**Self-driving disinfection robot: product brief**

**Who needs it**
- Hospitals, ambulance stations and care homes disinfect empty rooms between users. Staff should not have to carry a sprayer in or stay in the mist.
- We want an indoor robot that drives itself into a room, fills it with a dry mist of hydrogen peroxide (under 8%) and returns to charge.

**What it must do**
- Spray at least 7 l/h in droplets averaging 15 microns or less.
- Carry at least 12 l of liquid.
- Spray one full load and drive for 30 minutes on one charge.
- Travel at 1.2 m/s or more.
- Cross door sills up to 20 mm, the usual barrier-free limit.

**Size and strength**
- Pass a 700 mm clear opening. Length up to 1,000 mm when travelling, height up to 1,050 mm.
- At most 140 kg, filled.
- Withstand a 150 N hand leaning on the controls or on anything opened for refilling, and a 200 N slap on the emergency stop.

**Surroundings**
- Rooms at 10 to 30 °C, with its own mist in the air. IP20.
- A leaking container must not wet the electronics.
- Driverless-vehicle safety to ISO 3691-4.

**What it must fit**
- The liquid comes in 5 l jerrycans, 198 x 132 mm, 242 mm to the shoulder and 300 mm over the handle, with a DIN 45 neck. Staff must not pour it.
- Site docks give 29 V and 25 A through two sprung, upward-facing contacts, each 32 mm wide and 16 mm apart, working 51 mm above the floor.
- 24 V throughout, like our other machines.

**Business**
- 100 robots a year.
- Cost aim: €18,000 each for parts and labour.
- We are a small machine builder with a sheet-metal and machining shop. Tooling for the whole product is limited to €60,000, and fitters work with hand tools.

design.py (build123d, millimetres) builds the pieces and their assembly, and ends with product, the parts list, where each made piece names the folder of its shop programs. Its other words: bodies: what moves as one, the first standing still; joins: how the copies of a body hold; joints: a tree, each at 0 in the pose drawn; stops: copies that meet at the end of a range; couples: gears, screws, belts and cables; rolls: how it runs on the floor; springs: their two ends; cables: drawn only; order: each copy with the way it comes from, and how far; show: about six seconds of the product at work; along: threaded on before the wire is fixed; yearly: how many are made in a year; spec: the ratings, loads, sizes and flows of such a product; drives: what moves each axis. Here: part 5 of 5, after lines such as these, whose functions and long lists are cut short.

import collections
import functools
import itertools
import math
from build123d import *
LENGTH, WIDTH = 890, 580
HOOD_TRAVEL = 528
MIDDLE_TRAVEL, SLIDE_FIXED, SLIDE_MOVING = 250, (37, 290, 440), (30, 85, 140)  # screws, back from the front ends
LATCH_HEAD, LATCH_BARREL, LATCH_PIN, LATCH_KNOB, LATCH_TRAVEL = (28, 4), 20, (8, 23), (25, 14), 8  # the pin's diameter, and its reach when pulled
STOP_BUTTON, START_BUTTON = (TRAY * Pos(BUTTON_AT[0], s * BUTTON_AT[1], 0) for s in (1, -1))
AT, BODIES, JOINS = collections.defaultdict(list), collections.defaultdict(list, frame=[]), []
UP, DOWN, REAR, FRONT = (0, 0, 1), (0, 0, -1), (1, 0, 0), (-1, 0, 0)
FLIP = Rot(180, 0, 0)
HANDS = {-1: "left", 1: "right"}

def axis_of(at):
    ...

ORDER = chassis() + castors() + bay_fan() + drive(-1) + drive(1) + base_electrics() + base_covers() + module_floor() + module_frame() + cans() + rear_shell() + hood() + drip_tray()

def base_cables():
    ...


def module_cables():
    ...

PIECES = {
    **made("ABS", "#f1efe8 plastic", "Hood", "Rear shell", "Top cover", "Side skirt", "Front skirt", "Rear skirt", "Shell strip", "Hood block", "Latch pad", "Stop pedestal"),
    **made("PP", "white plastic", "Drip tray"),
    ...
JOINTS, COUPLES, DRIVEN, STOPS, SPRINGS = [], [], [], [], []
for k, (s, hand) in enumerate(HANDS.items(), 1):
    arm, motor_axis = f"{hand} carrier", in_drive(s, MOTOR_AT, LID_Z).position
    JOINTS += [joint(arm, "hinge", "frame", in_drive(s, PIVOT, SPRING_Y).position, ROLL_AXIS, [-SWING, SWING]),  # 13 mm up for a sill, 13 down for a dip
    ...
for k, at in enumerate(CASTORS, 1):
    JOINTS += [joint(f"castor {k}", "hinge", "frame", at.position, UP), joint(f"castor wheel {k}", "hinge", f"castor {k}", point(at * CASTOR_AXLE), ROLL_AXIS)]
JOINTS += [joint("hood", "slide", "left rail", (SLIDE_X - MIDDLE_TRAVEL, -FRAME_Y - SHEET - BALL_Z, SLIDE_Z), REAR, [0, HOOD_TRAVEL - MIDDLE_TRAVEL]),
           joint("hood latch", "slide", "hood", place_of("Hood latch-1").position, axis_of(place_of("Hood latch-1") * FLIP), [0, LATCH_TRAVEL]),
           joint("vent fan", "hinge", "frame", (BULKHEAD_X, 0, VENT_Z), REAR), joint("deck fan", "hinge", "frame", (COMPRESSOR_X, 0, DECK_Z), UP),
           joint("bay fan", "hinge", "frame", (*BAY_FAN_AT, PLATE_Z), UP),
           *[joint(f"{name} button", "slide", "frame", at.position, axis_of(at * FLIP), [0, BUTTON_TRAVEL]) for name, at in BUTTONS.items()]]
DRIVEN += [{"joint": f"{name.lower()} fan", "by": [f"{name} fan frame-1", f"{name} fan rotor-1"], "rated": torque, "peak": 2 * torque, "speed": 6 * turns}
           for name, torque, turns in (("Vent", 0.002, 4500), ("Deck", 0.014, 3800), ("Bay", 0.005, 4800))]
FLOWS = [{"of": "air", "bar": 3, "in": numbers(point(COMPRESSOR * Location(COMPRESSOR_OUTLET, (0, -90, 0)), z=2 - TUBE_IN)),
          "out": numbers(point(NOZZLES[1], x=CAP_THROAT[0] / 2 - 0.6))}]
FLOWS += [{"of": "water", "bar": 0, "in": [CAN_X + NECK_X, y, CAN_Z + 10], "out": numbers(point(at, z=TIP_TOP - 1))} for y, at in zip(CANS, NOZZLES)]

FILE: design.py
# a hand leaning on the open hood and on the tablet, a slap on the stop button, and the relief valve's setting
LOADS = [{"on": "Hood-1", "newtons": 150, "way": list(DOWN), "at": [-250 - HOOD_TRAVEL, 160, 805]},
         {"on": "Tablet-1", "newtons": 150, "way": list(DOWN)}, {"on": "Stop button-1", "newtons": 200, "way": axis_of(STOP_BUTTON * FLIP)}, {"in": "Manifold-1", "bar": 5}]

product = {
    "name": "Dry-mist disinfection robot",
    "yearly": 100,
    "pieces": PIECES,
    "bodies": dict(BODIES),
    "joins": JOINS,  # every screw of the drives, castors and deck goes in with thread-locker; only the wheels' are listed
    "joints": JOINTS,
    "couples": COUPLES,
    "drives": DRIVEN,
    "stops": STOPS,
    "springs": SPRINGS,
    "rolls": {"along": list(FRONT), "wheels": [[f"{hand} wheel", f"Tyre-{k}"] for k, hand in enumerate(HANDS.values(), 1)] + [[f"castor wheel {k}", f"Castor wheel-{k}"] for k in range(1, 5)]},
    "cables": base_cables() + module_cables(),
    "order": ORDER,
    "show": [{"move": {"hood": HOOD_TRAVEL - MIDDLE_TRAVEL, "left rail": MIDDLE_TRAVEL, "right rail": MIDDLE_TRAVEL}, "seconds": 2},
             {"move": {"hood latch": LATCH_TRAVEL}, "seconds": 0.4},
             {"move": {"start button": 3}, "seconds": 0.4}, {"move": {"start button": 0}, "light": True, "seconds": 0.4},
             {"move": {"roll": 800, "vent fan": 3600, "deck fan": 1800, "bay fan": 3600}, "seconds": 3}],
    "spec": {"size": [None, WIDTH, None], "grams": 120000, "volts": 24, "ip": 20, "flows": FLOWS, "loads": LOADS},
}
